**Product**
A six-axis painting robot with its own swing table: two stations, each with two turning spindles.

**Who needs it, and why**
- Shops that spray small plastic car parts, chiefly mirror housings of about 250 x 140 x 66 mm.
- One operator loads a station while the robot paints at the other.

**Volume and price**
- 100 machines a year.
- A mid-priced product: cost matters, but not above safety in the booth.

**Work and table**
- At least ten housings a station.
- 10 kg on each spindle, turning at up to 100 rpm.
- Housings held between 1.0 and 1.6 m above the floor.
- Stations change places within 4 s.

**Arm**
- Payload 5 kg, gun included.
- Tool face to ISO 9409-1-50-4-M6.
- Wrist reaches at least 1,250 mm from the shoulder.
- The arm turns at least 260° about its base, to wash and park the gun away from the work.
- The gun tilts at least 90° from the forearm, in any direction.
- Play at the nozzle no more than 5 mm; the spray fan is wide.

**Room and mass**
- With the arm drawn in, everything that moves stays inside a circle of 3.4 m.
- No more than 1,000 kg without workpieces.

**Environment**
- Solvent paint: zone 2, to the IEC 60079 series.
- Paint mist settles everywhere. Nobody should have to scrub it off the arm's joints.

**Must fit**
- Existing control cabinet outside the booth, three-phase 380 V.
- Shop air at 6 bar.
- A gun fed by one 6 mm paint hose and air hoses of 8 and 4 mm. Hoses must be changeable without opening the arm's housings.

---

**One circle for robot and table**

The 3.4 m circle decides the layout. Two spindles a station, 1,040 mm apart and 1,100 mm out, stand √(1,100² + 520²) = 1,217 mm from the table's centre. A housing reaches 286 mm beyond its spindle, so the table sweeps 2 x 1,503 = 3.01 m. An arm beside it, on a base of 0.44 m, would bring the length to 3.45 m even without a gap.

So the arm stands in the middle. A fixed column rises through a slewing ring and the table turns round it. The price is a taller, more crowded centre, through which all the arm's cables must pass.

The spindles turn each housing toward the gun, so the gun need not reach round the disc. Each disc carries six bent rods, twelve a station. At 120 rpm a 110 g housing pulls outward with about 0.11 x 0.24 x 12.6² = 4 N, against 1.1 N of weight. The rod tips are therefore turned up 44 mm.

**Swinging and spinning the work**

I place the table's estimated 305 kg and its 40 kg of load at 1.2 m, which is pessimistic: 345 x 1.2² = 497 kg·m². A 1.5 kW motor through 60:1 and a 30/123 gear pair gives 7.2 x 246 x 0.8 = 1,400 N·m. At 70°/s, half a turn takes 2.6 s plus 0.4 s for starting and stopping.

The beams are 150 x 200 x 4 mm hollow section. With 100 kg at the station their stress stays under 10 MPa. What sets the section is room for motor, belts and cables.

One 400 W motor with a 25:1 right-angle gearbox drives both spindles of a station by two belts. A motor for each spindle would double motors, cables and drives, although the pair always turns together.

**Links and the three large joints**

Two links of 700 mm give the reach. The elbow stops 10° short of straight, so the wrist reaches 1,400 x cos 5° = 1,395 mm. The lower arm runs beside the turret, with its joint faces 130 mm from the waist axis. The elbow brings the forearm back to the middle plane.

For the shoulder I take the arm level, with estimated masses: 29 kg at 0.35 m, 27 kg at 0.9 m, 18 kg at 1.2 m and the payload at 1.65 m. That makes about 630 N·m. A 1.5 kW motor and 150:1 give 7.2 x 150 x 0.8 = 860 N·m. The elbow needs about 190 N·m and gets 305 from 1 kW and 120:1. The waist carries no weight moment; its 690 N·m accelerates about 70 kg·m² at 10 rad/s².

All three joints have hollow cycloidal reducers with their own main bearings. Solid ones would put the cables outside, beside the paint hoses. The waist bearing sees about 3.2 kN·m of tilt when the shoulder drive peaks at 2,400 N·m; the supplier must confirm that.

The lower arm is a hollow aluminium casting with 6.5 mm walls. Even that whole 2,400 N·m at its narrowest section, about 122 x 94 mm, gives some 30 MPa.

**A wrist without motors**

Three motors in the wrist would be simple. With gearboxes they weigh 8.4 kg, and moving them from elbow to wrist costs both shoulder and elbow 8.4 x 9.81 x 0.7 = 58 N·m. It would also leave no way through for hoses.

Instead the motors sit behind the forearm and drive three nested steel tubes. The wrist's middle axis lies at 55° to its neighbours, so half a turn of it tilts the gun 110°. The hoses pass through in one PTFE liner of 17 mm bore, with two bends of 45 mm radius.

With the gun's 5 kg at 0.24 m, the roll axis needs 12 N·m and has 50. The bend axis needs 8 and has 40. The tool axis has 20, and the gun sits close to its line.

The gears are case-hardened but not ground on their flanks, which saves money and costs play. A spur mesh has 0.16 mm at 45 mm radius, or 12′. The bevels bring the other two axes to 23′ and 45′.

**Keeping sparks and paint apart**

The arm's motors live in one purged space. Air enters at the elbow through a 4 mm orifice, passes every arm motor and leaves by a vent under the base. The drives get power only after proven flow. Motors certified for the zone would avoid the purge, but it also keeps mist and vapour out of the hollow joints and plugs. The table's three motors stand outside it and are zone 2 types.

Paint and gun air never enter the purged space. Their hoses cross base and elbow in sealed tubes and loop outside the castings. Once their clamps under the suit are loosened, they can be drawn out at the gun.

A sewn, dissipative cloth suit covers the arm from base to wrist. Paint settles on it, and the suit is taken off instead of scrubbing joints.

**Cables through the middle**

The harness rises through the column and is clamped on both sides of waist, shoulder and elbow. At the waist, 150° spread over 1.05 m of free length is 143°/m. Slack coils in the lower arm's hubs serve shoulder and elbow. The table's cables roll in loops on a tray inside the drum. Three sockets at the foot lead to the cabinet.

**Processes for a hundred a year**

Dies would not pay. Pedestal, drum and beams are laser-cut S235 and hollow section, welded; the bearing seats are milled afterwards, because welding warps them. Base and turret are sand-cast iron, lower arm and elbow A356. These need draft and stock for machining, and all but the open turret need a core. Forearm and wrist housings are round, so they are turned from 6061. Shafts and gears are turned, hobbed or milled steel.

Motors, reducers, gearboxes, bearings, slewing ring, belts, valves and gun are bought.

**Building and reaching it**

The pedestal is levelled first, then come ring, inner column, drum, riser and beams. The waist is built on a stand and lowered into the base. Shoulder, lower arm and elbow follow. Forearm and wrist are built on a bench and bolted on whole, then harness, covers, gun and suit.

Three service jobs are poor. Changing the waist motor means lifting the arm off its base. Changing the wrist's first seal means stripping the wrist. Shoulder and elbow have no hard stops, so a link must be propped before its brake is released. Both need stops, worked out for a full-speed crash, and a bolt-on strut that holds the link while its brake is off.

**Check against the brief**

The changes that this text calls for aren't in the model below yet. All of them hold up its release, the booth's screen included.

- Loading while it paints: missed by the machine alone. The arm can swing to the loading side, so the booth must add an interlocked screen between arm and loader, which opens for each swing of the table. The table sweeps that side too: a light curtain, reset from outside, must keep it and the spindles there still during loading.
- Ten housings a station: met, twelve.
- 100 rpm with 10 kg: speed met, 120 rpm; loaded running to be tested.
- Work height: met, 1,198 to 1,448 mm.
- Station change in 4 s: 3.0 s by calculation for the table alone; whether the booth's screen can open and close in the second that is left must be checked.
- Payload 5 kg: met on drive torque at full stretch; reducer tilt rating to be confirmed.
- Tool face: met, with holes, pilot and a rim of Ø63. A rim of Ø105, with holes to reach the retaining ring's screws, would miss the standard by 42 mm; at Ø63 those screws lie clear outside it.
- Reach: met, 1,395 mm.
- Turning about the base: met, 300°.
- Gun tilt: met, 110°. To spare the hoses, the controller keeps the sum of the three wrist angles within one turn either way.
- Nozzle play: to be tested. The wrist's meshes alone add up to an estimated 3.4 mm; gearboxes and reducers come on top. Their play at full stretch must be added from the suppliers' data before release; if the sum passes 5 mm, the wrist's gears need ground flanks and closer meshes.
- 3.4 m circle: met, 3.01 m.
- Mass: to be weighed. The budget was 780 kg; the pieces add up to about 880 kg, over budget but under the limit.
- Zone 2: to be tested and certified.
- Cleaning: missed at the wrist, whose joints beyond the cuff stay bare and must be wiped. The wrist needs a throw-away dissipative cover from cuff to tool flange, free to turn at one end; how it bears the wrist's turns is to be tested. Under the suit, to be tested.
- Air and hoses: met, with one 6 mm paint hose, air hoses of 8 and 4 mm, and a regulator that takes the purge from 6 bar to 2. Cabinet: its drives and purge control to be tested. The motors need 3 x 200 V from nine drives; whether the existing cabinet can make that from its 380 V isn't shown and must be worked out.
- Price: not costed.

The stops of table, waist, shoulder and elbow need a crash test. The table's pessimistic energy, ½ x 497 x 1.22² = 370 J, slightly exceeds a buffer's 350 J. Both buffers must be larger, worked out with the motor's push added. The slewing ring's teeth pass close beside them, so the stops must move outward, and deck and guard with them. The waist stop is meant to bend in a full-speed crash and be replaced.

design.py (build123d, millimetres) builds the pieces and their assembly, and ends with product, the parts list, where each made piece names the folder of its shop programs. Its other words: bodies: what moves as one, the first standing still; joins: how the copies of a body hold; joints: a tree, each at 0 in the pose drawn; couples: gears, screws, belts and cables; cables: drawn only; order: each copy with the way it comes from, and how far; show: about six seconds of the product at work; beside: lies by the product; slings: cloth or cord fast to two bodies; carries: the load of its use; yearly: how many are made in a year; spec: the ratings, loads, sizes and flows of such a product; drives: what moves each axis; tools: tool points with their payload. Part 1 of 6:

FILE: design.py
"""Six-axis painting robot in its suit, on a swing table with two stations of two spindles each."""

import math
from collections import namedtuple
from functools import cache

from build123d import *


# ---- Axes and pose
MOUNT_Z, SHOULDER_Z = 1160, 1700
LOWER_LENGTH, FORE_LENGTH = 700, 700
ARM_SIDE = 130  # from the waist axis to the lower arm's joint faces
OBLIQUE, WRIST_OFFSET = 55, 75  # J5 against J4 and J6; from J4 to J6 along J5
HEADING, LEAN, SLOPE = -60, 35, 61  # waist from +x, lower arm from upright, forearm below level
J4, J5, J6 = 77, 42, -90

# ---- Fits and standard sizes
SLIP = 0.05  # off the shaft's diameter
STOCK, DRAFT = 3, 1.5  # of sand castings
PITCH = {3: 0.5, 4: 0.7, 5: 0.8, 6: 1, 8: 1.25, 10: 1.5, 12: 1.75, 16: 2, 20: 2.5}
CLEAR = {3: 3.4, 4: 4.5, 5: 5.5, 6: 6.6, 8: 9, 10: 11, 12: 13.5, 16: 18}
CAP_HEAD = {3: 5.5, 4: 7, 5: 8.5, 6: 10, 8: 13, 10: 16, 12: 18, 16: 24}
HEX_KEY = {3: 2.5, 4: 3, 5: 4, 6: 5, 8: 6, 10: 8, 12: 10, 16: 14}
BUTTON_HEAD = {4: 7.6, 5: 9.5, 6: 10.5, 10: 17.5}
Key = namedtuple("Key", "width height length depth")
TUBE_KEY, SPINDLE_KEY = Key(5, 3, 10, 1.8), Key(8, 7, 25, 4)  # DIN 6885-3 and -1
GASKET, GASKET_GAP = 1.5, 1.25
CORD, CORD_GAP, INPUT_RING = 2.5, 2, 40  # O-rings, the gap that squeezes them, and the bore of that round a reducer's input
FACING, SPIGOT = 2, 3  # what is milled off welded flanges, and off the slewing ring's seat round its spigot
NIP = 0.3  # a bearing stands so far out of its seat, so that its ring clamps it
LOCK_WASHER = 0.5  # DIN 137, pressed flat
EDGE_BREAK = 0.3  # the chamfer on the open edges of cut plates

# ---- Bought drives, by frame size
Servo = namedtuple("Servo", "frame corner pilot circle screw shaft reach flange stator brake encoder")
LARGE_SERVO = Servo(130, 16, 110, 145, 8, 22, 50, 12, 125, 35, 25)
MIDDLE_SERVO = Servo(80, 6, 70, 90, 6, 19, 40, 8, 108, 32, 20)
SMALL_SERVO = Servo(60, 4.5, 50, 70, 5, 14, 30, 7, 85, 32, 18)
Gearbox = namedtuple("Gearbox", "d length pilot circle screw shaft collar reach servo")
SWING_GEARBOX = Gearbox(160, 170, 110, 138, 12, 40, 25, 107, LARGE_SERVO)
SMALL_GEARBOX = Gearbox(60, 75, 40, 52, 5, 14, 16, 40, SMALL_SERVO)
ANGLE_GEARBOX, ANGLE_REACH = Gearbox(60, 95, 40, 52, 5, 14, 0, 40, SMALL_SERVO), 55  # its length runs to the motor's axis
Reducer = namedtuple("Reducer", "d body output bore pilot flange length offset pinion case_r case_screw case_step output_r output_screw output_angles output_pin case_pin zero")
LARGE_REDUCER = Reducer(250, 206, 176, 58, 66, 42, 72, 95, 34, 114, 10, 30, 65, 12, (30, 78, 102, 150, 198, 222, 318, 342), 6, 36, 0)
ELBOW_REDUCER = Reducer(190, 150, 120, 44, 50, 34, 58, 64, 30, 84, 8, 45, 41, 10, range(0, 360, 45), 22.5, 67.5, 180)
PIN, PIN_DEPTH, CASE_PIN_DEPTH = 8, 10, 14  # the dowels of the reducers, and how deep they sit in the links
DOWEL_SLOT, CASE_SLOT_DEPTH, OUTPUT_SLOT_DEPTH = (PIN + 2, PIN + SLIP), CASE_PIN_DEPTH + 1, PIN_DEPTH  # radial, for the dowels of the reducers
InputGear = namedtuple("InputGear", "d bore low high")  # heights from the motor's face
GEAR_HUB, GEAR_SCREW = 12, 5  # lengths of an input gear's hub and of the M4 set screws in the gears
CORNERS = (45, 135, 225, 315)
PLUG = 12  # height of a motor's socket
BEARINGS = {"6805": (25, 37, 7), "6906": (30, 47, 9), "7906": (30, 47, 9), "6908": (40, 62, 12), "6910": (50, 72, 12), "SX011814": (70, 90, 10), "6820": (100, 125, 13), "CRBH3510": (35, 60, 10), "32006": (30, 55, 17)}
CUP_WIDTH = 13  # of the 32006
HUB_BORE = {30: 29.98, 40: 39.97, 50: 49.96}  # of the gears that are pressed on these journals
JOURNAL_PRESS, SEAT_PRESS, SEAT_PLAY = 0.016, 0.02, 0.01  # m5, N7, H6
FLOATING = ("7906", "6906", "6908", "6910")  # of the wrist's idler and the nested tubes: pressed on the journal only
CROSSED, CROSSED_PRESS = ("SX011814", "CRBH3510"), 0.01  # the preloaded crossed rollers of J5 and J6, and their lighter fits: k5, K7
FITS = {name: (round(bore + JOURNAL_PRESS, 3), round(d + SEAT_PLAY if name in FLOATING else d - SEAT_PRESS, 2), width) for name, (bore, d, width) in BEARINGS.items()}  # their journals and seats
FITS |= {name: (round(bore + CROSSED_PRESS, 2), round(d - CROSSED_PRESS, 2), width) for name, (bore, d, width) in BEARINGS.items() if name in CROSSED}
Wave = namedtuple("Wave", "waves strip newtons")
WAVE_SPRINGS = {"6910": Wave(4, 0.8, 200), "6908": Wave(4, 0.8, 330), "6906": Wave(3, 0.7, 180)}  # on the outer rings of the tubes' rear bearings
WAVE_WIDTH, WAVE_FREE, WAVE_GAP = 4, 5, 3
G_QUARTER, M32 = (13.16, 1.337), (32, 1.5)  # diameter and pitch of the ISO 228 ports, and of the fittings in the bulkhead
Clamp = namedtuple("Clamp", "bore height at")
LOOP_CLAMP, ARM_CLAMP, HOSE_CLAMP = Clamp(12, 35, (125, -45)), Clamp(28, 36, (87, 120)), Clamp(15, 28, (440, 0))  # for cables and hoses
HARNESS_POSTS = [(190, 0), (490, 0)]  # in the lower arm, each a hand's length from an opening
J2_CABLE_POST = (-80, 138)  # in the turret, so that the waist's twist ends short of the J2 plug
SLEEVE_WALL, SLEEVE_SEAT, SLEEVE_ENDS = 2, 10, {LARGE_REDUCER: (-96, 24), ELBOW_REDUCER: (-65, 24)}  # the sleeves in the reducers' bores, from the face of the link that holds them

# ---- Pedestal
PLATE_Z, FLOOR, PLATE = 35, 20, 25
FLOOR_Z = PLATE_Z + FLOOR
BASE_PLATE = [(510, 640), (-510, 640), (-510, -230), (-290, -450), (290, -450), (510, -230)]
BASE_WINDOW, BASE_WINDOW_Y = (780, 320, 40), 410
FEET = [(440, 570), (-440, 570), (-370, -290), (370, -290), (170, 205), (-170, 205)]
FOOT_D, ANCHORS = 20, [(450, 470), (-450, 470), (-450, -190), (450, -190)]  # for M16 floor anchors
EARTH_AT, EARTH_BAR, EARTH_PITCH = (-200, -313), (15, 152, 10), 17  # in the terminal box
EARTHED = ("socket 1", "riser", "table 1", "socket 2", "table 2", "gun", "socket 3")  # one wire to each way of the bar
COLUMN_D, SHELL = 426, 6
DECK_Z, DECK = 600, 15
DECK_TOP = DECK_Z + DECK
GUARD_TOP, SHEET = 728, 2
NOSE = [(0, -372), (-120, -372), (-600, -100), (-600, 100), (-120, 372), (0, 372)]
TAIL = [(0, 372), (175, 372), (372, 175), (372, -175), (175, -372), (0, -372)]
GUARD_SCREW_Z, GUARD_SCREW_X = (636, 708), 12
POST = (50, 6, 104)  # thin enough to stand clear of the drum's floor
GUSSET = (105, 118, 10)
FOOT_GUSSETS, DECK_GUSSETS = (30, 150, 210, 330), (57, 123, 237, 303)
Window = namedtuple("Window", "angle span low high")  # in a rolled shell, heights above the floor
HATCH_WINDOW, CABLE_WINDOW = Window(270, 26, 338, 438), Window(250, 30, 100, 220)
SWING_CABLE_Z, GROMMET_HOLE = 215, 20
HATCH, HATCH_SCREW = Window(270, 38, 318, 458), (16.5, 61)
INNER_D, INNER_TOP = 273, 962
LOOP_EXIT, LOOP_START, LOOP_TURN = 45, 66, 100  # angles at which a cable loop leaves the inner column, is clamped to it and turns back
COLUMN_FLANGE, COLUMN_FOOT, WAY_D, DECK_BORE = (364, 20 - FACING), 15 - FACING, 240, 390
RISER_Z, RISER_FOOT, RISER_SCREW_R = INNER_TOP + COLUMN_FLANGE[1], 15 - FACING, 168
RISER_WINDOW, RISER_FLANGE = Window(193.5, 19, 1019, 1092), (515, 370, PLATE - FACING)
RISER_STUDS = [(172, 1062), (-48, 1020)]  # earth screws: angle, height
FLAG, FLAG_ANGLE, FLAG_R, SENSOR_Z, SENSOR_GAP = (75, 62, 25), -101, 226, 1032, 2
FLAG_FOOT = (14, 20)
CLINCH_HOLE = 5.4
MOTOR_BOX = (-540, -290, 110, 175)  # from x, to x, half width, bottom
TERMINAL = (-280, 15, -400, -222, 305)  # from x, to x, front, back, top
TERMINAL_WALL, HOOD_SHEET, HOOD_R, HOOD_LIP = 4, 1.5, 50, 20
HOOD_SCREW_X, HOOD_LIP_END = (-250, -132.5, -15), -100
SOCKET_Y, SOCKET_Z = (-262, -314, -366), 165
COWL = (-135, -15, -169, 225)  # over the cables between terminal box and column: from x, to x, end of its side, top
VALVE_ANGLE, VALVE_BRACKET, PORT_HEIGHT = 72, (135, 190, 460, 6), 20  # on the back of the column: reach, bottom, top, thickness
VALVE_R, VALVE_BLOCK, REGULATOR = (255, 335), (310, 450), (200, 270)  # from, to: radii and heights
VALVE_PORTS, PILOT_R = {"paint": 235, "trigger": 332, "atomising": 364, "purge": 396, "lead": 428}, (283, 307)
INLETS, SAFETY_PILOTS = {"paint": 216, "solvent": 254, "gun air": 335, "purge": 425}, (40, 20)  # heights; the dump valve's pilot ports, from its inlet face
BULKHEAD, NECK, NECK_Z = 3, (76.1, 2), 560  # they close the purged arm from below
FITTING_R, SWITCH_ANGLES, J1_CABLE_ANGLE, VENT_ANGLES = 138, (232, 250), 272, (298, 324)  # in the bulkhead, within a hand's reach of the base's hatch
VENT_BORE, FITTING_LENGTH = 25, 55
TUNNEL, TUNNEL_HOLE, TUNNEL_R, TUNNEL_ANGLE = (25, 2), 32, 150, 145  # the tubes that lead the hoses through base and elbow
RISER_TOP = MOUNT_Z - BULKHEAD
POT, POT_AT, LATCHES = (300, 745), (470, -557), (118, 238, 358)

# ---- Swing drive
RING_BORE, RING_TRACK, RING_D, RING_H = 398, 500, 602, 80
RING_INNER_R, RING_OUTER_R = 217, 283
SEAT_RING, FOOT_RECESS = (478, 310), COLUMN_FLANGE[0] + 2
RING_Z = DECK_TOP + PLATE - SPIGOT
SWING_MODULE, RING_TEETH, RING_SHIFT, PINION_TEETH, SWING_FACE, SWING_PLAY = 5, 123, 0.5, 30, 60, 0.15  # the ring is 011.25.500 of JB/T 2300
SWING_HUB, PINION_FACE = (70, 21), SWING_FACE + 2
BUFFER, BUFFER_R, OVERTRAVEL = (50, 75), 346, 2
STOP_BLOCK, STOP_HEIGHT, STRIKER_R, STRIKER_ANGLE = (35, 50, 78), 50, 338, -42
SWING_X = -SWING_MODULE * ((RING_TEETH + PINION_TEETH) / 2 + RING_SHIFT)

# ---- Table
DRUM_Z = RING_Z + RING_H - FACING
DRUM_D, DRUM_TOP, DRUM_RIM, LID = 720, 983, 12, 5
COVER_R, COVER_SCREW_Z, LID_SCREW_R = 336, (788, 940), 306
PAD_X, PAD_WIDTH, PAD = 310, 360, 15
TRAY, TRAY_POST, TRAY_POST_R = (660, 3), 60, 280  # the cable loops lie on it
TRAY_Z = DRUM_Z + PLATE + TRAY_POST
BEAM, BEAM_WALL, BEAM_CORNER, BEAM_TOP = (150, 200), 4, 8, 965
BEAM_Z = BEAM_TOP - BEAM[1] / 2
END_PLATE, END_SCREWS = (230, 210, 20), [(y, z) for y in (-97, 97) for z in (-75, 0, 75)]
END_WINDOW, TABLE_EARTH_AT = (124, 170, 20), (78, -40)
STATION_X, SPINDLE_Y, CROSS_LENGTH, END_CAP = 1100, 520, 1194, 3
BEAM_LENGTH = STATION_X - BEAM[0] / 2 - PAD_X - 3 * END_PLATE[2]
BEAM_LID, HAND_HOLE, BEAM_LID_AT = (240, 110), (190, 70, 12), (190, 510)
BELT_LID_Y, END_FRAME = 320, (130, 180, 28, 5)  # the frame's window, its corner and its thickness
SPINDLE_PLATE, SPINDLE_HOLE, SPINDLE_D, SPINDLE_COLLAR = (134, 150, 4), 108, 30, 40
TAKE_UP = 4  # each spindle unit slides so far either way to tension its belt
DISC_D, DISC, DISC_Z, DISC_SCREW_R = 400, 5, 105, 75  # heights from the beam's top
DISC_TURN = (19, 15, 0, 5)
ROD_D, ROD_R, ROD_LOW, ROD_HIGH, ROD_REACH, ROD_BEND = 12, 186, -36, 248, 66, 18
ROD_TIP = 44  # turned up, so that spinning cannot throw the work off
TAB, TAB_SCREW = (52, 24, 5), 28
PULLEY_D, PULLEY_Z, PULLEY_H, BELT_H = 63.7, -57, 37, 15  # HTD 5M, 40 teeth
PULLEY_FLANGE, BELT_TRACKS = 1, (9.5, 27.5)  # each belt has a track of its own between two flanges; their middles
SPINDLE_SEAL, SLINGER, SEAL_COLLAR = (SPINDLE_COLLAR, 55, 7), (98, 2), 11
HOUSING_SCREW_R = 44
DRIVE_PLATE, DRIVE_POST = (110, 6), (45, 60)
DRIVE_WINDOW, DRIVE_LID, DRIVE_LID_Y = (116, 290, 10), (132, 330, 6), 87
STATION_BOX, STATION_BOX_AT = (112, 90, 175), (36, -145)  # under the left cross beam only
JUNCTION, JUNCTION_WAY, JUNCTION_HOLE = (50, 120, 180), 42, 25

# ---- Arm castings, under the suit
BASE_FLANGE = (438, 30)
BASE_SCREW_R, BASE_D, BASE_H = 203, 374, 205
WAIST_SCREW_R, WAIST_PILOT, MOTOR_RELIEF = 176, 336, (40, 152, 17)  # two scallops in the rim let the J1 motor's corners by: diameter, radius, angle
HAND_WINDOW, HAND_WINDOW_AT = (130, 84, 16), (245, 122)  # a hand reaches the J1 plug and the bulkhead's nuts through it: angle, height
BASE_LID, BASE_LID_SCREW, FOAM, FOAM_GAP = Window(0, 52, -60, 60), (23.2, 51), 5, 3.5
WAIST_Z = MOUNT_Z + BASE_H + PLATE
TURRET_R, TURRET_FOOT, TURRET_DEPTH = 132, 112, 146
TURRET_DROP = SHOULDER_Z - WAIST_Z - LARGE_REDUCER.length
TURRET_SIDE = ARM_SIDE - LARGE_REDUCER.length
WAIST_RANGE, WAIST_OVERTRAVEL = 150, 5  # of J1 either way, and from there to its stop
WAIST_STOP, WAIST_STOP_FOOT, WAIST_STOP_ROOT = (20, 69), (96, 22), 5  # width and height of the stop's neck and of its foot
WAIST_STOP_ANGLE, WAIST_STOP_R, WAIST_STOP_SCREW = 345, 127, 33  # where the hoses' loop never comes
STOP_LUG, STOP_RIB = (120, 170, 14), (104, 148, 38)  # the lug under the turret: from, to, depth; the cast rib that it is milled from: from, to, start
HOSE_RELIEF, HOSE_RELIEF_AT, HOSE_RELIEF_DEPTH = (36, 84, 12), (-152, 64), 36  # the hoses drop past the lug through it
SEAT = 20  # walls that carry a reducer or a motor
COVER_FLANGE, COVER_WALL = 8, 4.5
BOARD, BOARD_HOLES, BOARD_Y, BOARD_SPACER = (110, 56, 1.6), (84, 48), -68, 10  # in the turret, over the shoulder axis
SUIT_EARTH_AT = (45, 185)
BOARD_PLUGS = {name: (11 * k - 27.5, 22) for k, name in enumerate(("J2", "J3", "J4", "J5", "J6", "J1"))}
CELLS_AT, CELL_PEGS = [(-26, 6.5), (-26, -13.5)], [(2.75, 6), (49.23, -6)]  # the holders of the encoders' cells
HUB_R, WAIST_ARC, LOWER_DEPTH, LOWER_PARTING, ARM_WALL = (145, 106), 880, 105, 50, 6.5
CAST_SEAT = SEAT + 2  # the lower arm's seats on the side of its core, before they are faced
HUB_FLOOR = (180, 84)  # between these radii the lower arm's floor thickens from its wall to the J2 seat
POUR_PAD = (50, 370)  # diameter and place of the pad that the lower arm is poured through
LUG, LUGS = (30, 7), [(x, side * y) for x, y in ((150, 110), (550, 83)) for side in (-1, 1)]  # cast on, to clamp the lower arm on the mill; as thin as its wall, so that they freeze with it
DOME, DOME_SCREW_R = (230, 190, 70), 106
CAP_AT, CAP_WINDOW = 630, (106, 92)
BARREL_R, BARREL_FLANGE_R, BARREL_SCREW_R, BARREL_Z, BARREL_FLAT = 110, 123, 116, (-70, 112), -68
ELBOW_SIDE, REAR_DEPTH = ARM_SIDE - ELBOW_REDUCER.length, 48
ELBOW_LID, ELBOW_LID_SCREW_R = (130, 114, 3), 58  # diameter, from the axis, thickness

# ---- Forearm, along its axis from the elbow
WRIST_MODULE, WHEEL_TEETH, WRIST_PINION_TEETH, WHEEL_FACE = 1.5, 60, 24, 12
SPUR_PLAY = 0.08  # off each gear's teeth; twice this takes up the quench's distortion, since the flanks are not ground
MOTOR_ARC = WRIST_MODULE * (WHEEL_TEETH + WRIST_PINION_TEETH) / 2
Train = namedtuple("Train", "d bearing wheel recess tube shoulders front_key motor")  # journal and its bearing; wheel from, to; the bearing in its back; tube from, to
ROLL_TRAIN = Train(50, "6910", (171, 196), "6908", (186, 610), (218, 588), 599, 90)
BEND_TRAIN = Train(40, "6908", (146, 169), "6906", (158, 662), (183, 628), 652, 180)
TOOL_TRAIN = Train(30, "6906", (131, 144.5), None, (131, 687), (155, 664), 680, 0)
PINION_Z, CASE_Z, FORE_FLANGE, FORE_BORE, FORE_SCREW_R = 126, (122, 214), (150, 12), 100, 66.5
FORE_TUBE = (108, 96)
MASTER_Z, MASTER_D = 540, 5  # a gauge pin passes through the forearm and all three tubes when J4, J5 and J6 are at zero
STEADIED, STEADY_Z, STEADY_JOURNAL, PINION_SEAT = (ROLL_TRAIN, BEND_TRAIN), CASE_Z[1] - 16, 24.99, 26  # the two long pinions end in a bearing of the gear case

# ---- Wrist
CUFF_D, CUFF_Z, WRIST_BASE_Z, CUFF_SCREW_R = 170, -80, -120, 78
ROLL_BALL, BEND_BALL = 68, 56
J4_SEAL, J5_SEAL, J6_SEAL = (108, 118, 6), (76, 84, 4), (40, 55, 5)
ROLL_FACE, BEND_FACE = 37, -32  # the oblique faces, from each ball's centre
BEND_HUB, BEND_SCREW_R, BEND_SCREW_Z = 12, 31.25, 22.5  # the J5 hub in its shell, and the screws that draw it in
BEND_RING_R, TOOL_RING_R, BEND_BORE = 50, 44, 69.96
SHELL_FLOOR, ROLL_MOUTH, BEND_MOUTH, BEND_SEAT, BEVEL_KEY_Z = 14, (84, 8), (55, 6), 12.5, 20
BEVEL_MODULE, BEVEL_FACE, BEVEL_BACK, BEVEL_PLAY, SHIM = 2.5, 7, 27, 0.06, 0.5  # shims behind the bevels set each mesh to twice this play at its tightest tooth
LARGE_BEVEL, SMALL_BEVEL = 30, 20  # teeth
BEVEL_CONE = 90 - OBLIQUE / 2
HAND_END, FLANGE_D, FLANGE_Z = 43, 63, (50, 62)
ISO_R, ISO_PILOT = 25, 31.5  # tool flange to ISO 9409-1-50-4-M6
GLAND, GLAND_PLATE, GLAND_HOLES = (32, 8), (54, 25.5, 3), [(-15, -15), (15, 15)]
HOSES = {"atomising": (8, 0, 3.2), "paint": (6, -2, -4), "trigger": (4, 4, -2.5)}  # diameter and place in the bundle
LINER, LINER_BEND, LINER_END, LINER_SEAL = (20, 17), 45, 64, (28, 4)  # the hoses' liner, from the motor plate to the gun hub
LINER_WAY, LINER_SEAL_Z = LINER[0] + 0.2, FLANGE_Z[1] - 6 - LINER_SEAL[1]
PURGE_AT = (0, -36)
HOSE_WAY, GUN_HUB, GUN_ROD = 24, (72, 60), (16, 62)
DIMPLE, DIMPLES = 6, [(0, -8), (180, 35)]  # the cone points of two screws clock and lock the gun rod in these: angle, height
CONE_TIP = (GUN_ROD[0] - SLIP) / 2 - 3 * DIMPLE / 8
GUN_Z, GUN_PITCH = 188, 28

# ---- Suit. Rows: station, the two seams, depth of the near and the far panel, fullness at the first seam, at the second, and of the far panel
CLOTH, HEM = 0.8, 18
CROOK = (372, 2060)  # the inside of the elbow: ahead of the waist axis, above the floor
SKIRT_ROWS = [  # by height above the floor
    (1226, -200, 200, 200, 200, 2, 2, 2),
    (1244, -209, 214, 208, 208, 2, 2, 2),
    (1275, -219, 246, 220, 224, 2, 2, 2),
    (1350, -229, 257, 228, 230, 2, 2, 2),
    (1450, -235, 257, 230, 230, 2, 2, 2),
    (1480, -234, 257, 240, 230, 2.05, 2, 2),
    (1515, -229, 257, 292, 230, 2.1, 2, 2),
    (1560, -233, 254, 324, 230, 2.4, 2.2, 2),
    (1620, -246, 243, 338, 235, 2.9, 2.6, 2.2),
    (1700, -251, 228, 342, 240, 3.2, 3, 2.2),
    (1760, -239, 213, 342, 235, 3.2, 3.4, 2.2),
    (1800, -216, 206, 340, 215, 3.2, 3.8, 2.2),
    (1850, -176, 217, 333, 165, 3.2, 4.2, 2.2),
    (1900, -114, 255, 323, 100, 3.2, 4.5, 2.2),
    (1960, -32, 292, 317, 62, 3.3, 4.8, 2.2),
    (2020, 35, 337, 317, 56, 3.4, 5, 2.2),
    (CROOK[1], 74, 366, 318, 60, 3.4, 5, 2.2),
]
HOOD_ROWS = [  # fanned round the crook, by angle from the rear
    (0, CROOK[0] - SKIRT_ROWS[-1][1], CROOK[0] - SKIRT_ROWS[-1][2], *SKIRT_ROWS[-1][3:]),
    (20, 245, 6, 323, 79, 3.4, 5, 2.4),
    (40, 226, 6, 326, 100, 3.3, 5, 2.7),
    (58, 264, 6, 328, 120, 2.8, 5, 3),
    (74, 336, 6, 329, 132, 2.3, 5, 3.1),
    (90, 388, 6, 329, 138, 2.4, 4.9, 3.1),
    (105, 376, 6, 326, 138, 3, 4.4, 3),
    (120, 317, 6, 298, 138, 3, 3.6, 2.8),
    (135, 288, 6, 256, 138, 2.8, 2.8, 2.6),
    (150, 275, 6, 206, 137, 2.5, 2.3, 2.4),
    (165, 283, 6, 164, 136, 2.3, 2.1, 2.2),
    (180, 322, 6, 136, 136, 2.1, 2.1, 2.1),
]
SLEEVE_SEAM = (156.5, 244, 450)  # the rows lean over to the hood's level hem at the middle station, and back
SLEEVE_ROWS = [  # by distance along the forearm
    (SLEEVE_SEAM[0], -112, 112, 114, 114, 2, 2, 2),
    (SLEEVE_SEAM[1], -173.2, 141, 135.2, 135.2, 2.1, 2.1, 2.1),
    (330, -164, 128, 128, 132, 2, 2, 2),
    (390, -156, 125, 124, 130, 2, 2, 2),
    (450, -149, 126, 122, 130, 2, 2, 2),
    (520, -148, 130, 121, 128, 2, 2, 2),
    (570, -142, 108, 116, 116, 2, 2, 2),
    (594, -110, 92, 97, 97, 2, 2, 2),
    (606.5, -87, 87, 87, 87, 2, 2, 2),
]
# Folds, seen from the side: from, to, half width, height
BODY_FOLDS = [
    ((-200, 1470), (10, 1365), 16, 7), ((-30, 1465), (250, 1335), 15, 8), ((-40, 1355), (290, 1310), 14, 6),
    ((0, 1235), (300, 1300), 13, 5), ((-230, 1330), (-20, 1270), 14, 5), ((170, 1400), (290, 1490), 14, 5),
    ((-130, 1885), (40, 1745), 16, 6), ((30, 1790), (300, 1735), 16, 8), ((-110, 1760), (70, 1630), 15, 5),
    ((-20, 1665), (230, 1578), 15, 6), ((10, 2010), (130, 1850), 15, 7), ((120, 1925), (330, 1815), 14, 6),
    ((60, 2045), (260, 1900), 14, 5), ((140, 2050), (400, 1945), 16, 9),
]
HOOD_FOLDS = [((170, 2220), (400, 2090), 16, 8), ((250, 2330), (470, 2120), 17, 9), ((380, 2270), (540, 2120), 15, 6), ((360, 2440), (560, 2270), 18, 6), ((450, 2095), (620, 2170), 15, 6)]
SLEEVE_FOLDS = [((-60, 390), (120, 300), 14, 5), ((-120, 470), (30, 400), 14, 6), ((-30, 560), (130, 450), 14, 7), ((-130, 570), (60, 470), 13, 5)]
SUIT = {"skirt": (SKIRT_ROWS, BODY_FOLDS, 56, 32), "hood": (HOOD_ROWS, HOOD_FOLDS, 40, 32), "sleeve": (SLEEVE_ROWS, SLEEVE_FOLDS, 36, 32)}  # with the count of steps along and across


# ======== Features


def polar(r, angle):
    return r * math.cos(math.radians(angle)), r * math.sin(math.radians(angle))


def circle_of(r, angles, x=0, y=0):
    return [(x + u, y + v) for u, v in (polar(r, a) for a in angles)]


def evenly(count, start=0):
    return [start + 360 * k / count for k in range(count)]


def grid_of(xs, ys):
    return [(x, y) for x in xs for y in ys]


def radial(angle, z=0, r=0):
    """A plane whose normal points away from the z axis; its y is up."""
    return Plane((*polar(r, angle), z), x_dir=polar(1, angle + 90), z_dir=polar(1, angle))


def disc(d, z0, z1, at=((0, 0),), plane=Plane.XY, mode=Mode.ADD):
    with Locations(*[plane.location * Pos(x, y, (z0 + z1) / 2) for x, y in at]):
        Cylinder(d / 2, abs(z1 - z0), mode=mode)


def drill(d, z0, z1, at=((0, 0),), plane=Plane.XY):
    disc(d, z0, z1, at, plane, Mode.SUBTRACT)


def tap(m, z0, z1, at=((0, 0),), plane=Plane.XY):
    """Blind threads from z0 to z1, drilled two pitches deeper."""
    drill(m, z0, z1, at, plane)
    drill(m - PITCH[m], z1, z1 + math.copysign(2 * PITCH[m], z1 - z0), at, plane)


def ream(d, z0, z1, at, plane=Plane.XY):
    """Blind dowel holes from z0 to z1, with the drill's point below."""
    point = math.copysign(0.3 * d, z1 - z0)
    drill(d, z0, z1, at, plane)
    with Locations(*[plane.location * Pos(x, y, z1 + point / 2) for x, y in at]):
        Cone(*((d / 2, 0.1) if point > 0 else (0.1, d / 2)), abs(point), mode=Mode.SUBTRACT)


def countersink(m, z0, z1, at):
    """For ISO 10642 heads, flush at z1."""
    drill(CLEAR[m], z0, z1, at)
    with Locations(*[(x, y, z1) for x, y in at]):
        Cone(m / 2, 1.12 * m, 0.62 * m, align=(Align.CENTER, Align.CENTER, Align.MAX), mode=Mode.SUBTRACT)


def block(x0, x1, y0, y1, z0, z1, mode=Mode.ADD, plane=Plane.XY):
    with Locations(plane.location * Pos((x0 + x1) / 2, (y0 + y1) / 2, (z0 + z1) / 2)):
        Box(abs(x1 - x0), abs(y1 - y0), abs(z1 - z0), mode=mode)


def boss(d, z0, z1, plane=Plane.XY, mode=Mode.ADD):
    """A drafted round pad that is d across at z1."""
    wide = d / 2 + abs(z1 - z0) * math.tan(math.radians(2 * DRAFT))
    with Locations(plane.location * Pos(0, 0, (z0 + z1) / 2)):
        Cone(*((wide, d / 2) if z1 > z0 else (d / 2, wide)), abs(z1 - z0), mode=mode)


def polygon(points, plane=Plane.XY, radii=None):
    """A sketch; radii rounds the corners that it numbers."""
    left = sum(a[0] * b[1] - a[1] * b[0] for a, b in zip(points, [*points[1:], points[0]])) > 0
    with BuildSketch(plane) as sketch:
        Polygon(*(points if left else points[::-1]), align=None)
        for k, r in (radii or {}).items():
            fillet(sketch.vertices().sort_by_distance((*points[k], 0))[0], r)
    return sketch.sketch


def rounded(width, height, r, z=0, at=(0, 0), plane=Plane.XY):
    with BuildSketch(plane.offset(z)) as sketch:
        with Locations(at):
            RectangleRounded(width, height, r)
    return sketch.sketch


def section(*corners, lead=0.5):
    """The half section of a turned piece from corners (diameter, z). Square outer corners get a lead-in chamfer."""
    points, outline = [Vector(d / 2, z) for d, z in corners], []
    sense = sum(a.cross(b).Z for a, b in zip(points, points[1:] + points[:1]))
    for a, b, c in zip(points[-1:] + points[:-1], points, points[1:] + points[:1]):
        u, v = (b - a).normalized(), (c - b).normalized()
        square = lead and b.X > 0 and abs(u.dot(v)) < 0.01 and u.cross(v).Z * sense > 0 and min((b - a).length, (c - b).length) > 2.5 * lead
        outline += [b - u * lead, b + v * lead] if square else [b]
    return polygon([(p.X, p.Y) for p in outline], Plane.XZ)


def ring(outside, bore, z0, z1, lead=0):
    return section((bore, z0), (outside, z0), (outside, z1), (bore, z1), lead=lead)


def folded(path, t, plane=Plane.XY, radii=None):
    """The edge of a bent sheet that lies left of the path. Bends have an inside radius of t, or that in radii."""
    points = [Vector(*p) for p in path]
    ways = [(b - a).normalized() for a, b in zip(points, points[1:])]
    lefts = [Vector(-w.Y, w.X) for w in ways]
    other = [p + (a + b) * (t / (1 + a.dot(b))) for p, a, b in zip(points, lefts[:1] + lefts, lefts + lefts[-1:])]
    corners = {}
    for k in range(1, len(path) - 1):
        r, turns_left = (radii or {}).get(k, t), ways[k - 1].cross(ways[k]).Z > 0
        corners[k], corners[2 * len(path) - 1 - k] = (r + t, r) if turns_left else (r, r + t)
    return polygon([(p.X, p.Y) for p in points + other[::-1]], plane, corners)


def sector(window, outside, bore, mode):
    """The part of a rolled shell that a window spans."""
    start = Plane.XZ.rotated((0, 0, window.angle - window.span / 2))
    revolve(polygon([(bore / 2, window.low), (outside / 2, window.low), (outside / 2, window.high), (bore / 2, window.high)], start), Axis.Z, window.span, mode=mode)


def spur(module, teeth, z, play, shift=0):
    """Involute teeth of 20 degrees, each thinned by the play; a tooth points along +x."""
    pitch, pressure = module * teeth / 2, math.radians(20)
    base, tip, root = pitch * math.cos(pressure), pitch + (1 + shift) * module, pitch - (1.25 - shift) * module
    half, start = (math.pi / 2 + 2 * shift * math.tan(pressure) - play / module) / teeth, max(base, root)
    foot = math.degrees(0.12 * module / root) * (root < base)  # the hob widens a tooth under its base circle

    def flank(r, middle, side):
        roll = math.acos(min(1, base / r))
        return polar(r, middle + side * math.degrees(half + math.tan(pressure) - pressure - math.tan(roll) + roll))

    edges, arcs = [], [(start, (2 * start + pitch) / 3, pitch), (pitch, (pitch + tip) / 2, tip)]
    for a in evenly(teeth):
        after = a + 360 / teeth
        bottom = [flank(base, a, 1)] * (root < base) + [flank(root, a + foot, 1), flank(root, after - foot, -1)] + [flank(base, after, -1)] * (root < base)
        edges += [Edge.make_three_point_arc(*[flank(r, a, -1) for r in radii]) for radii in arcs] + [Edge.make_line(flank(tip, a, -1), flank(tip, a, 1))]
        edges += [Edge.make_three_point_arc(*[flank(r, a, 1) for r in radii[::-1]]) for radii in arcs[::-1]] + [*map(Edge.make_line, bottom, bottom[1:])]
    with BuildSketch(Plane.XY.offset(z)) as sketch:
        add(Face(Wire(edges)))
    return sketch.sketch


def shaft_key(shaft):
    """The DIN 6885 key of a bought shaft."""
    return {14: Key(5, 5, 20, 3), 19: Key(6, 6, 16, 3.5), 22: Key(6, 6, 20, 3.5), 30: SPINDLE_KEY, 40: Key(12, 8, 80, 5)}[shaft]


def keyway_top(bore, key):
    return bore / 2 + key.height - key.depth + 0.2


def keyway(bore, key, z0, z1):
    block(0, keyway_top(bore, key), -key.width / 2, key.width / 2, z0, z1, Mode.SUBTRACT)


def key_slot(key, plane):
    with BuildSketch(plane) as sketch:
        SlotOverall(key.length, key.width, rotation=90)
    return sketch.sketch


def key_seat(shaft, key, z):
    """The floor of a key's seat, on the +x side of a shaft."""
    return radial(0, z, shaft / 2 - key.depth)


# Hole patterns
RING_ANGLES = evenly(20, 9)
RING_INNER_HOLES, RING_OUTER_HOLES = circle_of(RING_INNER_R, RING_ANGLES), circle_of(RING_OUTER_R, RING_ANGLES)
TRAY_HOLES = circle_of(TRAY_POST_R, (18, 90, 162))
SEAT_CLAMPS, FLOOR_CLAMPS = circle_of(190, CORNERS), circle_of(324, (50, 130, 230, 290))  # hold the slewing ring's seats on the mill
RISER_HOLES, RISER_DOWELS = circle_of(RISER_SCREW_R, evenly(8)), circle_of(RISER_SCREW_R, evenly(2, 22.5))
BASE_HOLES, BASE_DOWELS = circle_of(BASE_SCREW_R, evenly(8, 22.5)), circle_of(BASE_SCREW_R, (0, 180))
LID_HOLES = circle_of(LID_SCREW_R, evenly(12, 195))
COVER_HOLES = grid_of((PAD / 2 - PAD_X, PAD_X - PAD / 2), COVER_SCREW_Z)
END_CAP_HOLES = grid_of((-66, 66), (-91, 91))
WAIST_HOLES, WAIST_DOWEL = circle_of(WAIST_SCREW_R, evenly(12)), circle_of(WAIST_SCREW_R, [15])
WAIST_STOP_HOLES = circle_of(WAIST_STOP_SCREW, evenly(2, WAIST_STOP_ANGLE + 90), *polar(WAIST_STOP_R + PLATE / 2, WAIST_STOP_ANGLE))
MOTOR_RELIEFS = circle_of(MOTOR_RELIEF[1], (180 - MOTOR_RELIEF[2], 180 + MOTOR_RELIEF[2]))
BEAM_LID_HOLES = grid_of((-108, 0, 108), (-46, 46))
SPINDLE_PLATE_HOLES = grid_of((-56, 0, 56), (-63, 63))
DRAIN_HOLES = [(0, y + v) for y in (-SPINDLE_Y, SPINDLE_Y) for u, v in SPINDLE_PLATE_HOLES if u == 0]
HOUSING_HOLES, BRUSH_HOLE = circle_of(HOUSING_SCREW_R, CORNERS), circle_of(HOUSING_SCREW_R, [0])
DISC_HOLES = circle_of(DISC_SCREW_R, evenly(4, 15))
POST_HOLES = grid_of((-DRIVE_POST[0], DRIVE_POST[0]), (-DRIVE_POST[0], DRIVE_POST[0]))
DRIVE_LID_HOLES = grid_of((-45, 45), (10 - DRIVE_LID[1] / 2, DRIVE_LID[1] / 2 - 10))
STATION_BOX_HOLES = grid_of((-40, 15), (-STATION_BOX[1] / 2 - 8, STATION_BOX[1] / 2 + 8))
SWITCHES_AT, (VENT_AT, RELIEF_AT), J1_CABLE_AT = circle_of(FITTING_R, SWITCH_ANGLES), circle_of(FITTING_R, VENT_ANGLES), polar(FITTING_R, J1_CABLE_ANGLE)
TUNNEL_AT = polar(TUNNEL_R, TUNNEL_ANGLE)
MOTOR_BOX_HOLES = grid_of((14 - MOTOR_BOX[2], MOTOR_BOX[2] - 14), (230, 390, 550))
JUNCTION_HOLES = grid_of((-48, 48), (-75, 75))
SOCKET_HOLES = grid_of((-16, 16), (-65, 65))
EARTH_BAR_HOLES = grid_of([EARTH_AT[0]], [EARTH_AT[1] + side * (len(EARTHED) + 1) / 2 * EARTH_PITCH for side in (1, -1)])
EARTH_WAYS = {name: (EARTH_AT[0], EARTH_BAR_HOLES[0][1] - k * EARTH_PITCH) for k, name in enumerate(EARTHED, 1)}
VALVE_HOLES = {span: [(VALVE_R[0] + 7, span[0] + 7), (VALVE_R[1] - 7, span[1] - 7)] for span in (VALVE_BLOCK, REGULATOR)}
BOARD_SCREWS = grid_of((-BOARD_HOLES[0] / 2, BOARD_HOLES[0] / 2), (-BOARD_HOLES[1] / 2, BOARD_HOLES[1] / 2))
DOME_HOLES = circle_of(DOME_SCREW_R, evenly(6, 30))
CAP_HOLES = grid_of((-60, 60), (-53, 53))
BARREL_HOLES = circle_of(BARREL_SCREW_R, evenly(8, 22.5))
MOTOR_PLATE_HOLES, GUIDE_DOWELS = circle_of(BARREL_SCREW_R, CORNERS[::2]), circle_of(BARREL_SCREW_R, CORNERS[1::2])
REAR_HOLES = circle_of(BARREL_SCREW_R, (0, 60, 120, 180)) + grid_of((-50, 50), [BARREL_FLAT + 8])
ELBOW_LID_HOLES = circle_of(ELBOW_LID_SCREW_R, CORNERS)
TURRET_HOLES = circle_of(TURRET_R + 11, (180, 240, 300, 0)) + grid_of((-TURRET_FOOT - 21, TURRET_FOOT + 21), [120]) + grid_of((-80, 80), [TURRET_DROP - 9])
FORE_HOLES, FORE_DOWEL = circle_of(FORE_SCREW_R, evenly(8, 22.5)), circle_of(FORE_SCREW_R, [270])
CUFF_HOLES = circle_of(CUFF_SCREW_R, evenly(12, 15))
ROLL_HUB_HOLES, ROLL_DOWEL = circle_of(45.5, evenly(6, 30)), circle_of(45.5, [120])
BEND_HOLES, BEND_DOWELS = circle_of(BEND_SCREW_R, (90, -90)), circle_of(BEND_SCREW_R, (40, -40))
BEND_RING_HOLES = circle_of(BEND_RING_R, evenly(6, 30))
TOOL_RING_HOLES = circle_of(TOOL_RING_R, evenly(4))
ISO_HOLES = circle_of(ISO_R, CORNERS)


def flange_holes(unit, x=0, y=0):
    return circle_of(unit.circle / 2, CORNERS, x, y)


def case_holes(reducer, turn=0, x=0):
    """The motor's side, at 180 degrees, is left free."""
    return circle_of(reducer.case_r, range(turn - 135, turn + 136, reducer.case_step), x)


def output_holes(reducer, turn=0):
    return circle_of(reducer.output_r, [a + turn for a in reducer.output_angles])


def output_pin(reducer):
    return circle_of(reducer.output_r, [reducer.output_pin])


def case_pin(reducer):
    return circle_of(reducer.case_r, [reducer.case_pin])


def dowel_slot(radius, angle, plane):
    """The pilot centres a reducer. The dowel only clocks it, and is free toward the axis."""
    with BuildSketch(plane) as sketch:
        with Locations(*circle_of(radius, [angle])):
            SlotOverall(*DOWEL_SLOT, rotation=angle)
    return sketch.sketch


def case_slot(reducer, plane):
    return dowel_slot(reducer.case_r, reducer.case_pin, plane)


def output_slot(reducer):
    """The shoulder's dowel slides into the output, so that no force goes through its bearings, and the floor of the slot shuts it in."""
    return dowel_slot(reducer.output_r, reducer.output_pin, Plane.XY)


def zero_pin(reducer):
    """In the moving link. At the axis' zero it stands tip to tip with the case's dowel, and a slotted gauge drops over both."""
    return circle_of(reducer.case_r, [reducer.case_pin - reducer.zero])


def sleeve_seat(reducer, wall, plane):
    """A link's bore for a reducer's pilot, which shuts the collar of the cable sleeve in."""
    drill(reducer.pilot, 0, SLEEVE_SEAT, plane=plane)
    drill(reducer.bore, 0, wall, plane=plane)


def reducer_seat(reducer, servo, wall, plane, sleeved=False):
    """The bores of a wall that has a reducer on the plane and its motor behind. An O-ring at each end seals the way of the input gear."""
    motor = [(-reducer.offset, 0)]
    drill(reducer.bore if sleeved else reducer.pilot, 0, -wall - 3, plane=plane)
    drill(reducer.pinion + 2, 0, -wall, motor, plane)
    drill(INPUT_RING + 2 * CORD, 0, -CORD_GAP, motor, plane)
    drill(servo.pilot, -wall, SPIGOT + CORD_GAP - wall, motor, plane)
    drill(servo.screw, 0, -wall, flange_holes(servo, *motor[0]), plane)
    extrude(case_slot(reducer, plane), -CASE_SLOT_DEPTH, mode=Mode.SUBTRACT)


# ======== Pedestal

HATCH_PLANES = [radial(HATCH.angle + a * HATCH_SCREW[0], (HATCH.low + HATCH.high) / 2 + b * HATCH_SCREW[1], COLUMN_D / 2) for a in (-1, 1) for b in (-1, 1)]
SENSOR_PLANES = [radial(FLAG_ANGLE + a, SENSOR_Z, COLUMN_D / 2) for a in (0, 180)]
STUD_PLANES = [radial(a, z, COLUMN_D / 2) for a, z in RISER_STUDS]
GUARD_PLANES = {"front": radial(270, 0, -NOSE[0][1]), "back": radial(90, 0, NOSE[-1][1]), "nose": radial(180, 0, -NOSE[2][0]), "tail": radial(0, 0, TAIL[2][0])}
BOTH = (-GUARD_SCREW_X, GUARD_SCREW_X)
NOSE_SCREWS, TAIL_SCREWS = {"front": BOTH[:1], "back": BOTH[1:], "nose": BOTH}, {"back": BOTH[:1], "tail": BOTH}
SOCKET_WALL = Plane((TERMINAL[0], 0, SOCKET_Z), x_dir=(0, -1, 0), z_dir=(-1, 0, 0))
VALVE_WALL = Plane.XZ.rotated((0, 0, VALVE_ANGLE)).offset(-PORT_HEIGHT)  # x is the radius, y the height
PORT_PLANES = [radial(VALVE_ANGLE, z, COLUMN_D / 2) for z in VALVE_PORTS.values()]
STOP_FACE = radial(90, STOP_HEIGHT, STOP_BLOCK[1] / 2)
LOOP_Z = BEAM_Z + LOOP_CLAMP.at[1]
EXIT_PLANES, START_PLANES = ([radial(a, LOOP_Z, INNER_D / 2) for a in evenly(2, start)] for start in (LOOP_EXIT, LOOP_START))
HOOD_FOOT_HOLES, HOOD_LIP_HOLES = grid_of(HOOD_SCREW_X, [TERMINAL[2] - 15]), grid_of(HOOD_SCREW_X[:2], [TERMINAL[4] + 12])


def make_base_plate():
    with BuildPart() as part:
        extrude(polygon(BASE_PLATE, radii=dict.fromkeys(range(6), 30)), FLOOR)
        drill(COLUMN_D - 46, 0, FLOOR)
        extrude(rounded(*BASE_WINDOW, at=(0, BASE_WINDOW_Y)), FLOOR, mode=Mode.SUBTRACT)
        drill(FOOT_D, 0, FLOOR, FEET)
        drill(CLEAR[16], 0, FLOOR, ANCHORS)
        tap(4, FLOOR, FLOOR - 10, HOOD_FOOT_HOLES)
        tap(6, FLOOR, FLOOR - 13, EARTH_BAR_HOLES)
    return part.part


def make_column():
    with BuildPart() as part:
        revolve(ring(COLUMN_D, COLUMN_D - 2 * SHELL, FLOOR_Z, DECK_Z))
        for window in (HATCH_WINDOW, CABLE_WINDOW):
            sector(window, COLUMN_D + 2, COLUMN_D - 3 * SHELL, Mode.SUBTRACT)
        for plane in HATCH_PLANES:
            drill(5, 1, -SHELL - 1, plane=plane)
        drill(GROMMET_HOLE, 0, COLUMN_D, plane=radial(180, SWING_CABLE_Z))
        for plane in PORT_PLANES:
            drill(GROMMET_HOLE, 1, -SHELL - 1, plane=plane)
    return part.part


def make_hatch():
    with BuildPart() as part:
        sector(HATCH, COLUMN_D + 2 * SHEET, COLUMN_D, Mode.ADD)
        for plane in HATCH_PLANES:
            drill(CLEAR[5], -1, SHEET + 1, plane=plane)
    return part.part


@cache
def make_gusset():
    reach, height, t = GUSSET
    with BuildPart() as part:
        extrude(polygon([(12, 0), (reach, 0), (reach, 12), (12, height), (0, height), (0, 12)]), t)
    return part.part


def make_deck():
    with BuildPart() as part:
        extrude(polygon(NOSE[1:-1] + TAIL[1:-1], radii=dict.fromkeys(range(8), 4)), DECK)
        drill(DECK_BORE, 0, DECK)
        drill(SWING_GEARBOX.pilot + 1, 0, DECK, [(SWING_X, 0)])  # the play sets the backlash
        drill(CLEAR[12], 0, DECK, flange_holes(SWING_GEARBOX, SWING_X))
    return part.part


def make_seat_ring():
    """The slewing ring sits outside its spigot and the inner column inside. Both seats are cut while nothing stands over them."""
    seat = PLATE - SPIGOT
    with BuildPart() as part:
        revolve(ring(*SEAT_RING, 0, seat))
        revolve(ring(RING_BORE - 2 * SLIP, FOOT_RECESS, seat, PLATE))
        drill(CLEAR[5], 0, PLATE, SEAT_CLAMPS)
        drill(16, 0, seat, RING_INNER_HOLES)
        drill(12, 0, seat, RISER_HOLES)
        drill(10, 0, seat, RISER_DOWELS)
    return part.part

@cache
def make_stop_block():
    """Two on the deck carry the buffers; the third hangs under the drum and strikes them."""
    width, length, height = STOP_BLOCK
    with BuildPart() as part:
        block(-width / 2, width / 2, -length / 2, length / 2, 0, height)
        tap(10, 0, -18, plane=STOP_FACE)
    return part.part


def foot_ring(d, t):
    with BuildPart() as part:
        revolve(ring(d, WAY_D, 0, t))
        drill(CLEAR[12], 0, t, RISER_HOLES)
        drill(10 + SLIP, 0, t, RISER_DOWELS)
    return part.part


def make_column_foot():
    """The inner column is a weldment of its own, lowered through the slewing ring and then dowelled and screwed to the seat ring."""
    return foot_ring(COLUMN_FLANGE[0], COLUMN_FOOT)


def make_inner_column():
    with BuildPart() as part:
        revolve(ring(INNER_D, INNER_D - 2 * SHELL, RING_Z + COLUMN_FOOT, INNER_TOP))
        for d, planes in ((JUNCTION_HOLE, EXIT_PLANES), (6, START_PLANES)):
            for plane in planes:
                drill(d, 1, -SHELL - 1, plane=plane)
    return part.part


def make_column_flange():
    with BuildPart() as part:
        revolve(ring(COLUMN_FLANGE[0], WAY_D, 0, COLUMN_FLANGE[1]))
        drill(12, 0, COLUMN_FLANGE[1], RISER_HOLES)
        drill(10, 0, COLUMN_FLANGE[1], RISER_DOWELS)
    return part.part


@cache
def make_guard_post():
    with BuildPart() as part:
        block(-POST[0] / 2, POST[0] / 2, DECK_TOP, DECK_TOP + POST[2], 0, POST[1])
        drill(6, 0, POST[1], grid_of(BOTH, GUARD_SCREW_Z))
    return part.part


def guard_skirt(path, screws):
    with BuildPart() as part:
        extrude(folded(path[::-1], SHEET, Plane.XY.offset(DECK_TOP)), GUARD_TOP - SHEET - DECK_TOP)
        for side, xs in screws.items():
            drill(CLEAR[6], 0, -SHEET, grid_of(xs, GUARD_SCREW_Z), GUARD_PLANES[side])
    return part.part


def guard_top(path):
    with BuildPart() as part:
        extrude(polygon(path, radii=dict.fromkeys(range(1, 5), 2 * SHEET)), SHEET)
        drill(DRUM_D + 6, 0, SHEET)
    return part.part


def make_nose_guard():
    return guard_skirt(NOSE, NOSE_SCREWS)


def make_tail_guard():
    return guard_skirt(TAIL, TAIL_SCREWS)


def make_nose_guard_top():
    return guard_top(NOSE)


def make_tail_guard_top():
    return guard_top(TAIL)


def make_motor_box():
    """The outer end and the bottom of the swing motor's box."""
    x0, x1, half, bottom = MOTOR_BOX
    with BuildPart() as part:
        extrude(folded([(x0, DECK_Z), (x0, bottom), (x1, bottom)], SHEET, Plane.XZ), half - 2 * SHEET, both=True)
        drill(CLINCH_HOLE, x0, x1, MOTOR_BOX_HOLES, Plane.YZ)
    return part.part


def make_motor_box_back():
    half, bottom = MOTOR_BOX[2:]
    with BuildPart() as part:
        block(2 * SHEET - half, half - 2 * SHEET, bottom + SHEET, DECK_Z, 0, SHEET)
        drill(CLINCH_HOLE, 0, SHEET, MOTOR_BOX_HOLES)
        drill(GROMMET_HOLE, 0, SHEET, [(0, SWING_CABLE_Z)])
    return part.part


@cache
def make_motor_box_lid():
    x0, x1, half, bottom = MOTOR_BOX
    side = (x1 - x0) / 2 + SHEET
    with BuildPart() as part:
        extrude(folded([(-side, 24 - half), (-side, -half), (side, -half), (side, 24 - half)], SHEET, Plane.XY.offset(bottom)), DECK_Z - bottom - 5)
        drill(CLEAR[4], -side, side, MOTOR_BOX_HOLES[:3], Plane.YZ)
    return part.part


def make_terminal_frame():
    x0, x1, front, back, top = TERMINAL
    t = TERMINAL_WALL
    with BuildPart() as part:
        extrude(folded([(x1, front), (x1, back), (x0, back), (x0, front)], t, Plane.XY.offset(FLOOR_Z)), top - FLOOR_Z)
        extrude(polygon([(back, 0), (back, top - 0.5), (front + 0.5, top - 0.5), (front + 0.5, 0)], Plane.YZ.offset(x0), {2: HOOD_R}), x1 - x0, mode=Mode.INTERSECT)
        block(x0 + 4 * t, HOOD_LIP_END, back - t, back, top - 1, top + HOOD_LIP)
        extrude(rounded(110, 120, 10, -back, (-75, 160), Plane.XZ), t, mode=Mode.SUBTRACT)
        for y in SOCKET_Y:
            extrude(rounded(35, 112, 2, 0, (-y, 0), SOCKET_WALL), -t, mode=Mode.SUBTRACT)
            drill(4, 0, -t, [(u - y, v) for u, v in SOCKET_HOLES], SOCKET_WALL)
        drill(4, -back, t - back, HOOD_LIP_HOLES, Plane.XZ)
    return part.part


def make_terminal_hood():
    x0, x1, front, back, top = TERMINAL
    wall = back - TERMINAL_WALL
    with BuildPart() as part:
        extrude(folded([(front - 26, FLOOR_Z), (front, FLOOR_Z), (front, top), (wall, top), (wall, top + HOOD_LIP)], HOOD_SHEET, Plane.YZ.offset(x0), {2: HOOD_R}), x1 - x0)
        drill(CLEAR[4], FLOOR_Z, FLOOR_Z + HOOD_SHEET, HOOD_FOOT_HOLES)
        drill(CLEAR[4], -wall, HOOD_SHEET - wall, HOOD_LIP_HOLES, Plane.XZ)
    return part.part


def make_cable_cowl():
    x0, x1, end, top = COWL
    with BuildPart() as part:
        extrude(folded([(x0, FLOOR_Z), (x0, top), (x1, top)], SHEET, Plane.XZ.offset(-end)), end - TERMINAL[3])
        drill(COLUMN_D, top, top + SHEET)
    return part.part


def make_valve_bracket():
    reach, low, high, t = VALVE_BRACKET
    root = math.sqrt((COLUMN_D / 2) ** 2 - PORT_HEIGHT**2)
    with BuildPart() as part:
        extrude(polygon([(root, low), (root + reach, low), (root + reach, high), (root, high)], Plane.XY.offset(-t), {1: 10, 2: 10}), t)
        drill(5, -t, 0, VALVE_HOLES[VALVE_BLOCK] + VALVE_HOLES[REGULATOR])
    return part.part


def make_swing_pinion(teeth=True):
    """Keyed, and clamped on the collar of the gearbox's shaft by a washer and a centre screw."""
    bore, tip, (hub, low), top = SWING_GEARBOX.shaft, SWING_MODULE * (PINION_TEETH + 2), SWING_HUB, SWING_HUB[1] + PINION_FACE
    with BuildPart() as part:
        revolve(section((bore, 0), (hub, 0), (hub, low), (tip, low), (tip, top), (bore, top)))
        if teeth:
            extrude(spur(SWING_MODULE, PINION_TEETH, 0, SWING_PLAY), top, mode=Mode.INTERSECT)
            keyway(bore, shaft_key(bore), 0, top)
    return part.part


def make_pinion_washer():
    with BuildPart() as part:
        revolve(ring(SWING_GEARBOX.shaft + 12, CLEAR[10], 0, 5))
    return part.part


def make_riser_foot():
    return foot_ring(COLUMN_D, RISER_FOOT)


def make_riser():
    with BuildPart() as part:
        revolve(ring(COLUMN_D, COLUMN_D - 2 * SHELL, RISER_Z + RISER_FOOT, RISER_TOP - RISER_FLANGE[2]))
        sector(RISER_WINDOW, COLUMN_D + 2, COLUMN_D - 3 * SHELL, Mode.SUBTRACT)
        for m, planes in ((12, SENSOR_PLANES), (10, STUD_PLANES)):
            for plane in planes:
                drill(m, 1, -SHELL - 1, plane=plane)
    return part.part


def make_riser_flange():
    d, bore, t = RISER_FLANGE
    with BuildPart() as part:
        revolve(ring(d, bore, 0, t))
        drill(16, 0, t, BASE_HOLES)
        drill(10, 0, t, BASE_DOWELS)
    return part.part


def make_bulkhead():
    with BuildPart() as part:
        revolve(ring(BASE_FLANGE[0], NECK[0] - 2 * NECK[1], 0, BULKHEAD))
        drill(CLEAR[16], 0, BULKHEAD, BASE_HOLES)
        drill(CLEAR[10], 0, BULKHEAD, BASE_DOWELS)
        drill(M32[0] + 0.5, 0, BULKHEAD, [VENT_AT, RELIEF_AT, J1_CABLE_AT])
        drill(16.5, 0, BULKHEAD, SWITCHES_AT)
        drill(TUNNEL_HOLE, 0, BULKHEAD, [TUNNEL_AT])
    return part.part


def make_neck():
    """Holds the cable transit a metre under the waist, so that J1 twists the harness by 160 degrees a metre at most."""
    with BuildPart() as part:
        revolve(ring(NECK[0], NECK[0] - 2 * NECK[1], NECK_Z, RISER_TOP))
    return part.part


@cache
def make_hose_tunnel():
    """Sealed at both ends and open to the booth inside, so that no hose lies in the purged room."""
    with BuildPart() as part:
        revolve(ring(TUNNEL[0], TUNNEL[0] - 2 * TUNNEL[1], 0, WAIST_Z - RISER_TOP))
    return part.part


# ======== Table


def make_drum_floor():
    with BuildPart() as part:
        revolve(ring(DRUM_D, RING_TRACK + 10, 0, PLATE))
        drill(CLEAR[16], 0, PLATE, RING_OUTER_HOLES)
        drill(RING_D + 2 * SLIP, 0, FACING)
        drill(CLEAR[5], 0, PLATE, FLOOR_CLAMPS)
        tap(6, PLATE, PLATE - 11, [(side * x, side * y) for x, y in TRAY_HOLES for side in (1, -1)])
    return part.part


@cache
def make_cable_tray():
    """One half; it turns with the drum, over the screws of the slewing ring."""
    (d, t), half = TRAY, PAD_X - PAD - 3
    with BuildPart() as part:
        revolve(ring(d, INNER_D + 5, 0, t))
        block(-half, half, 0.5, d, 0, t, Mode.INTERSECT)
        drill(CLEAR[6], 0, t, TRAY_HOLES)
    return part.part
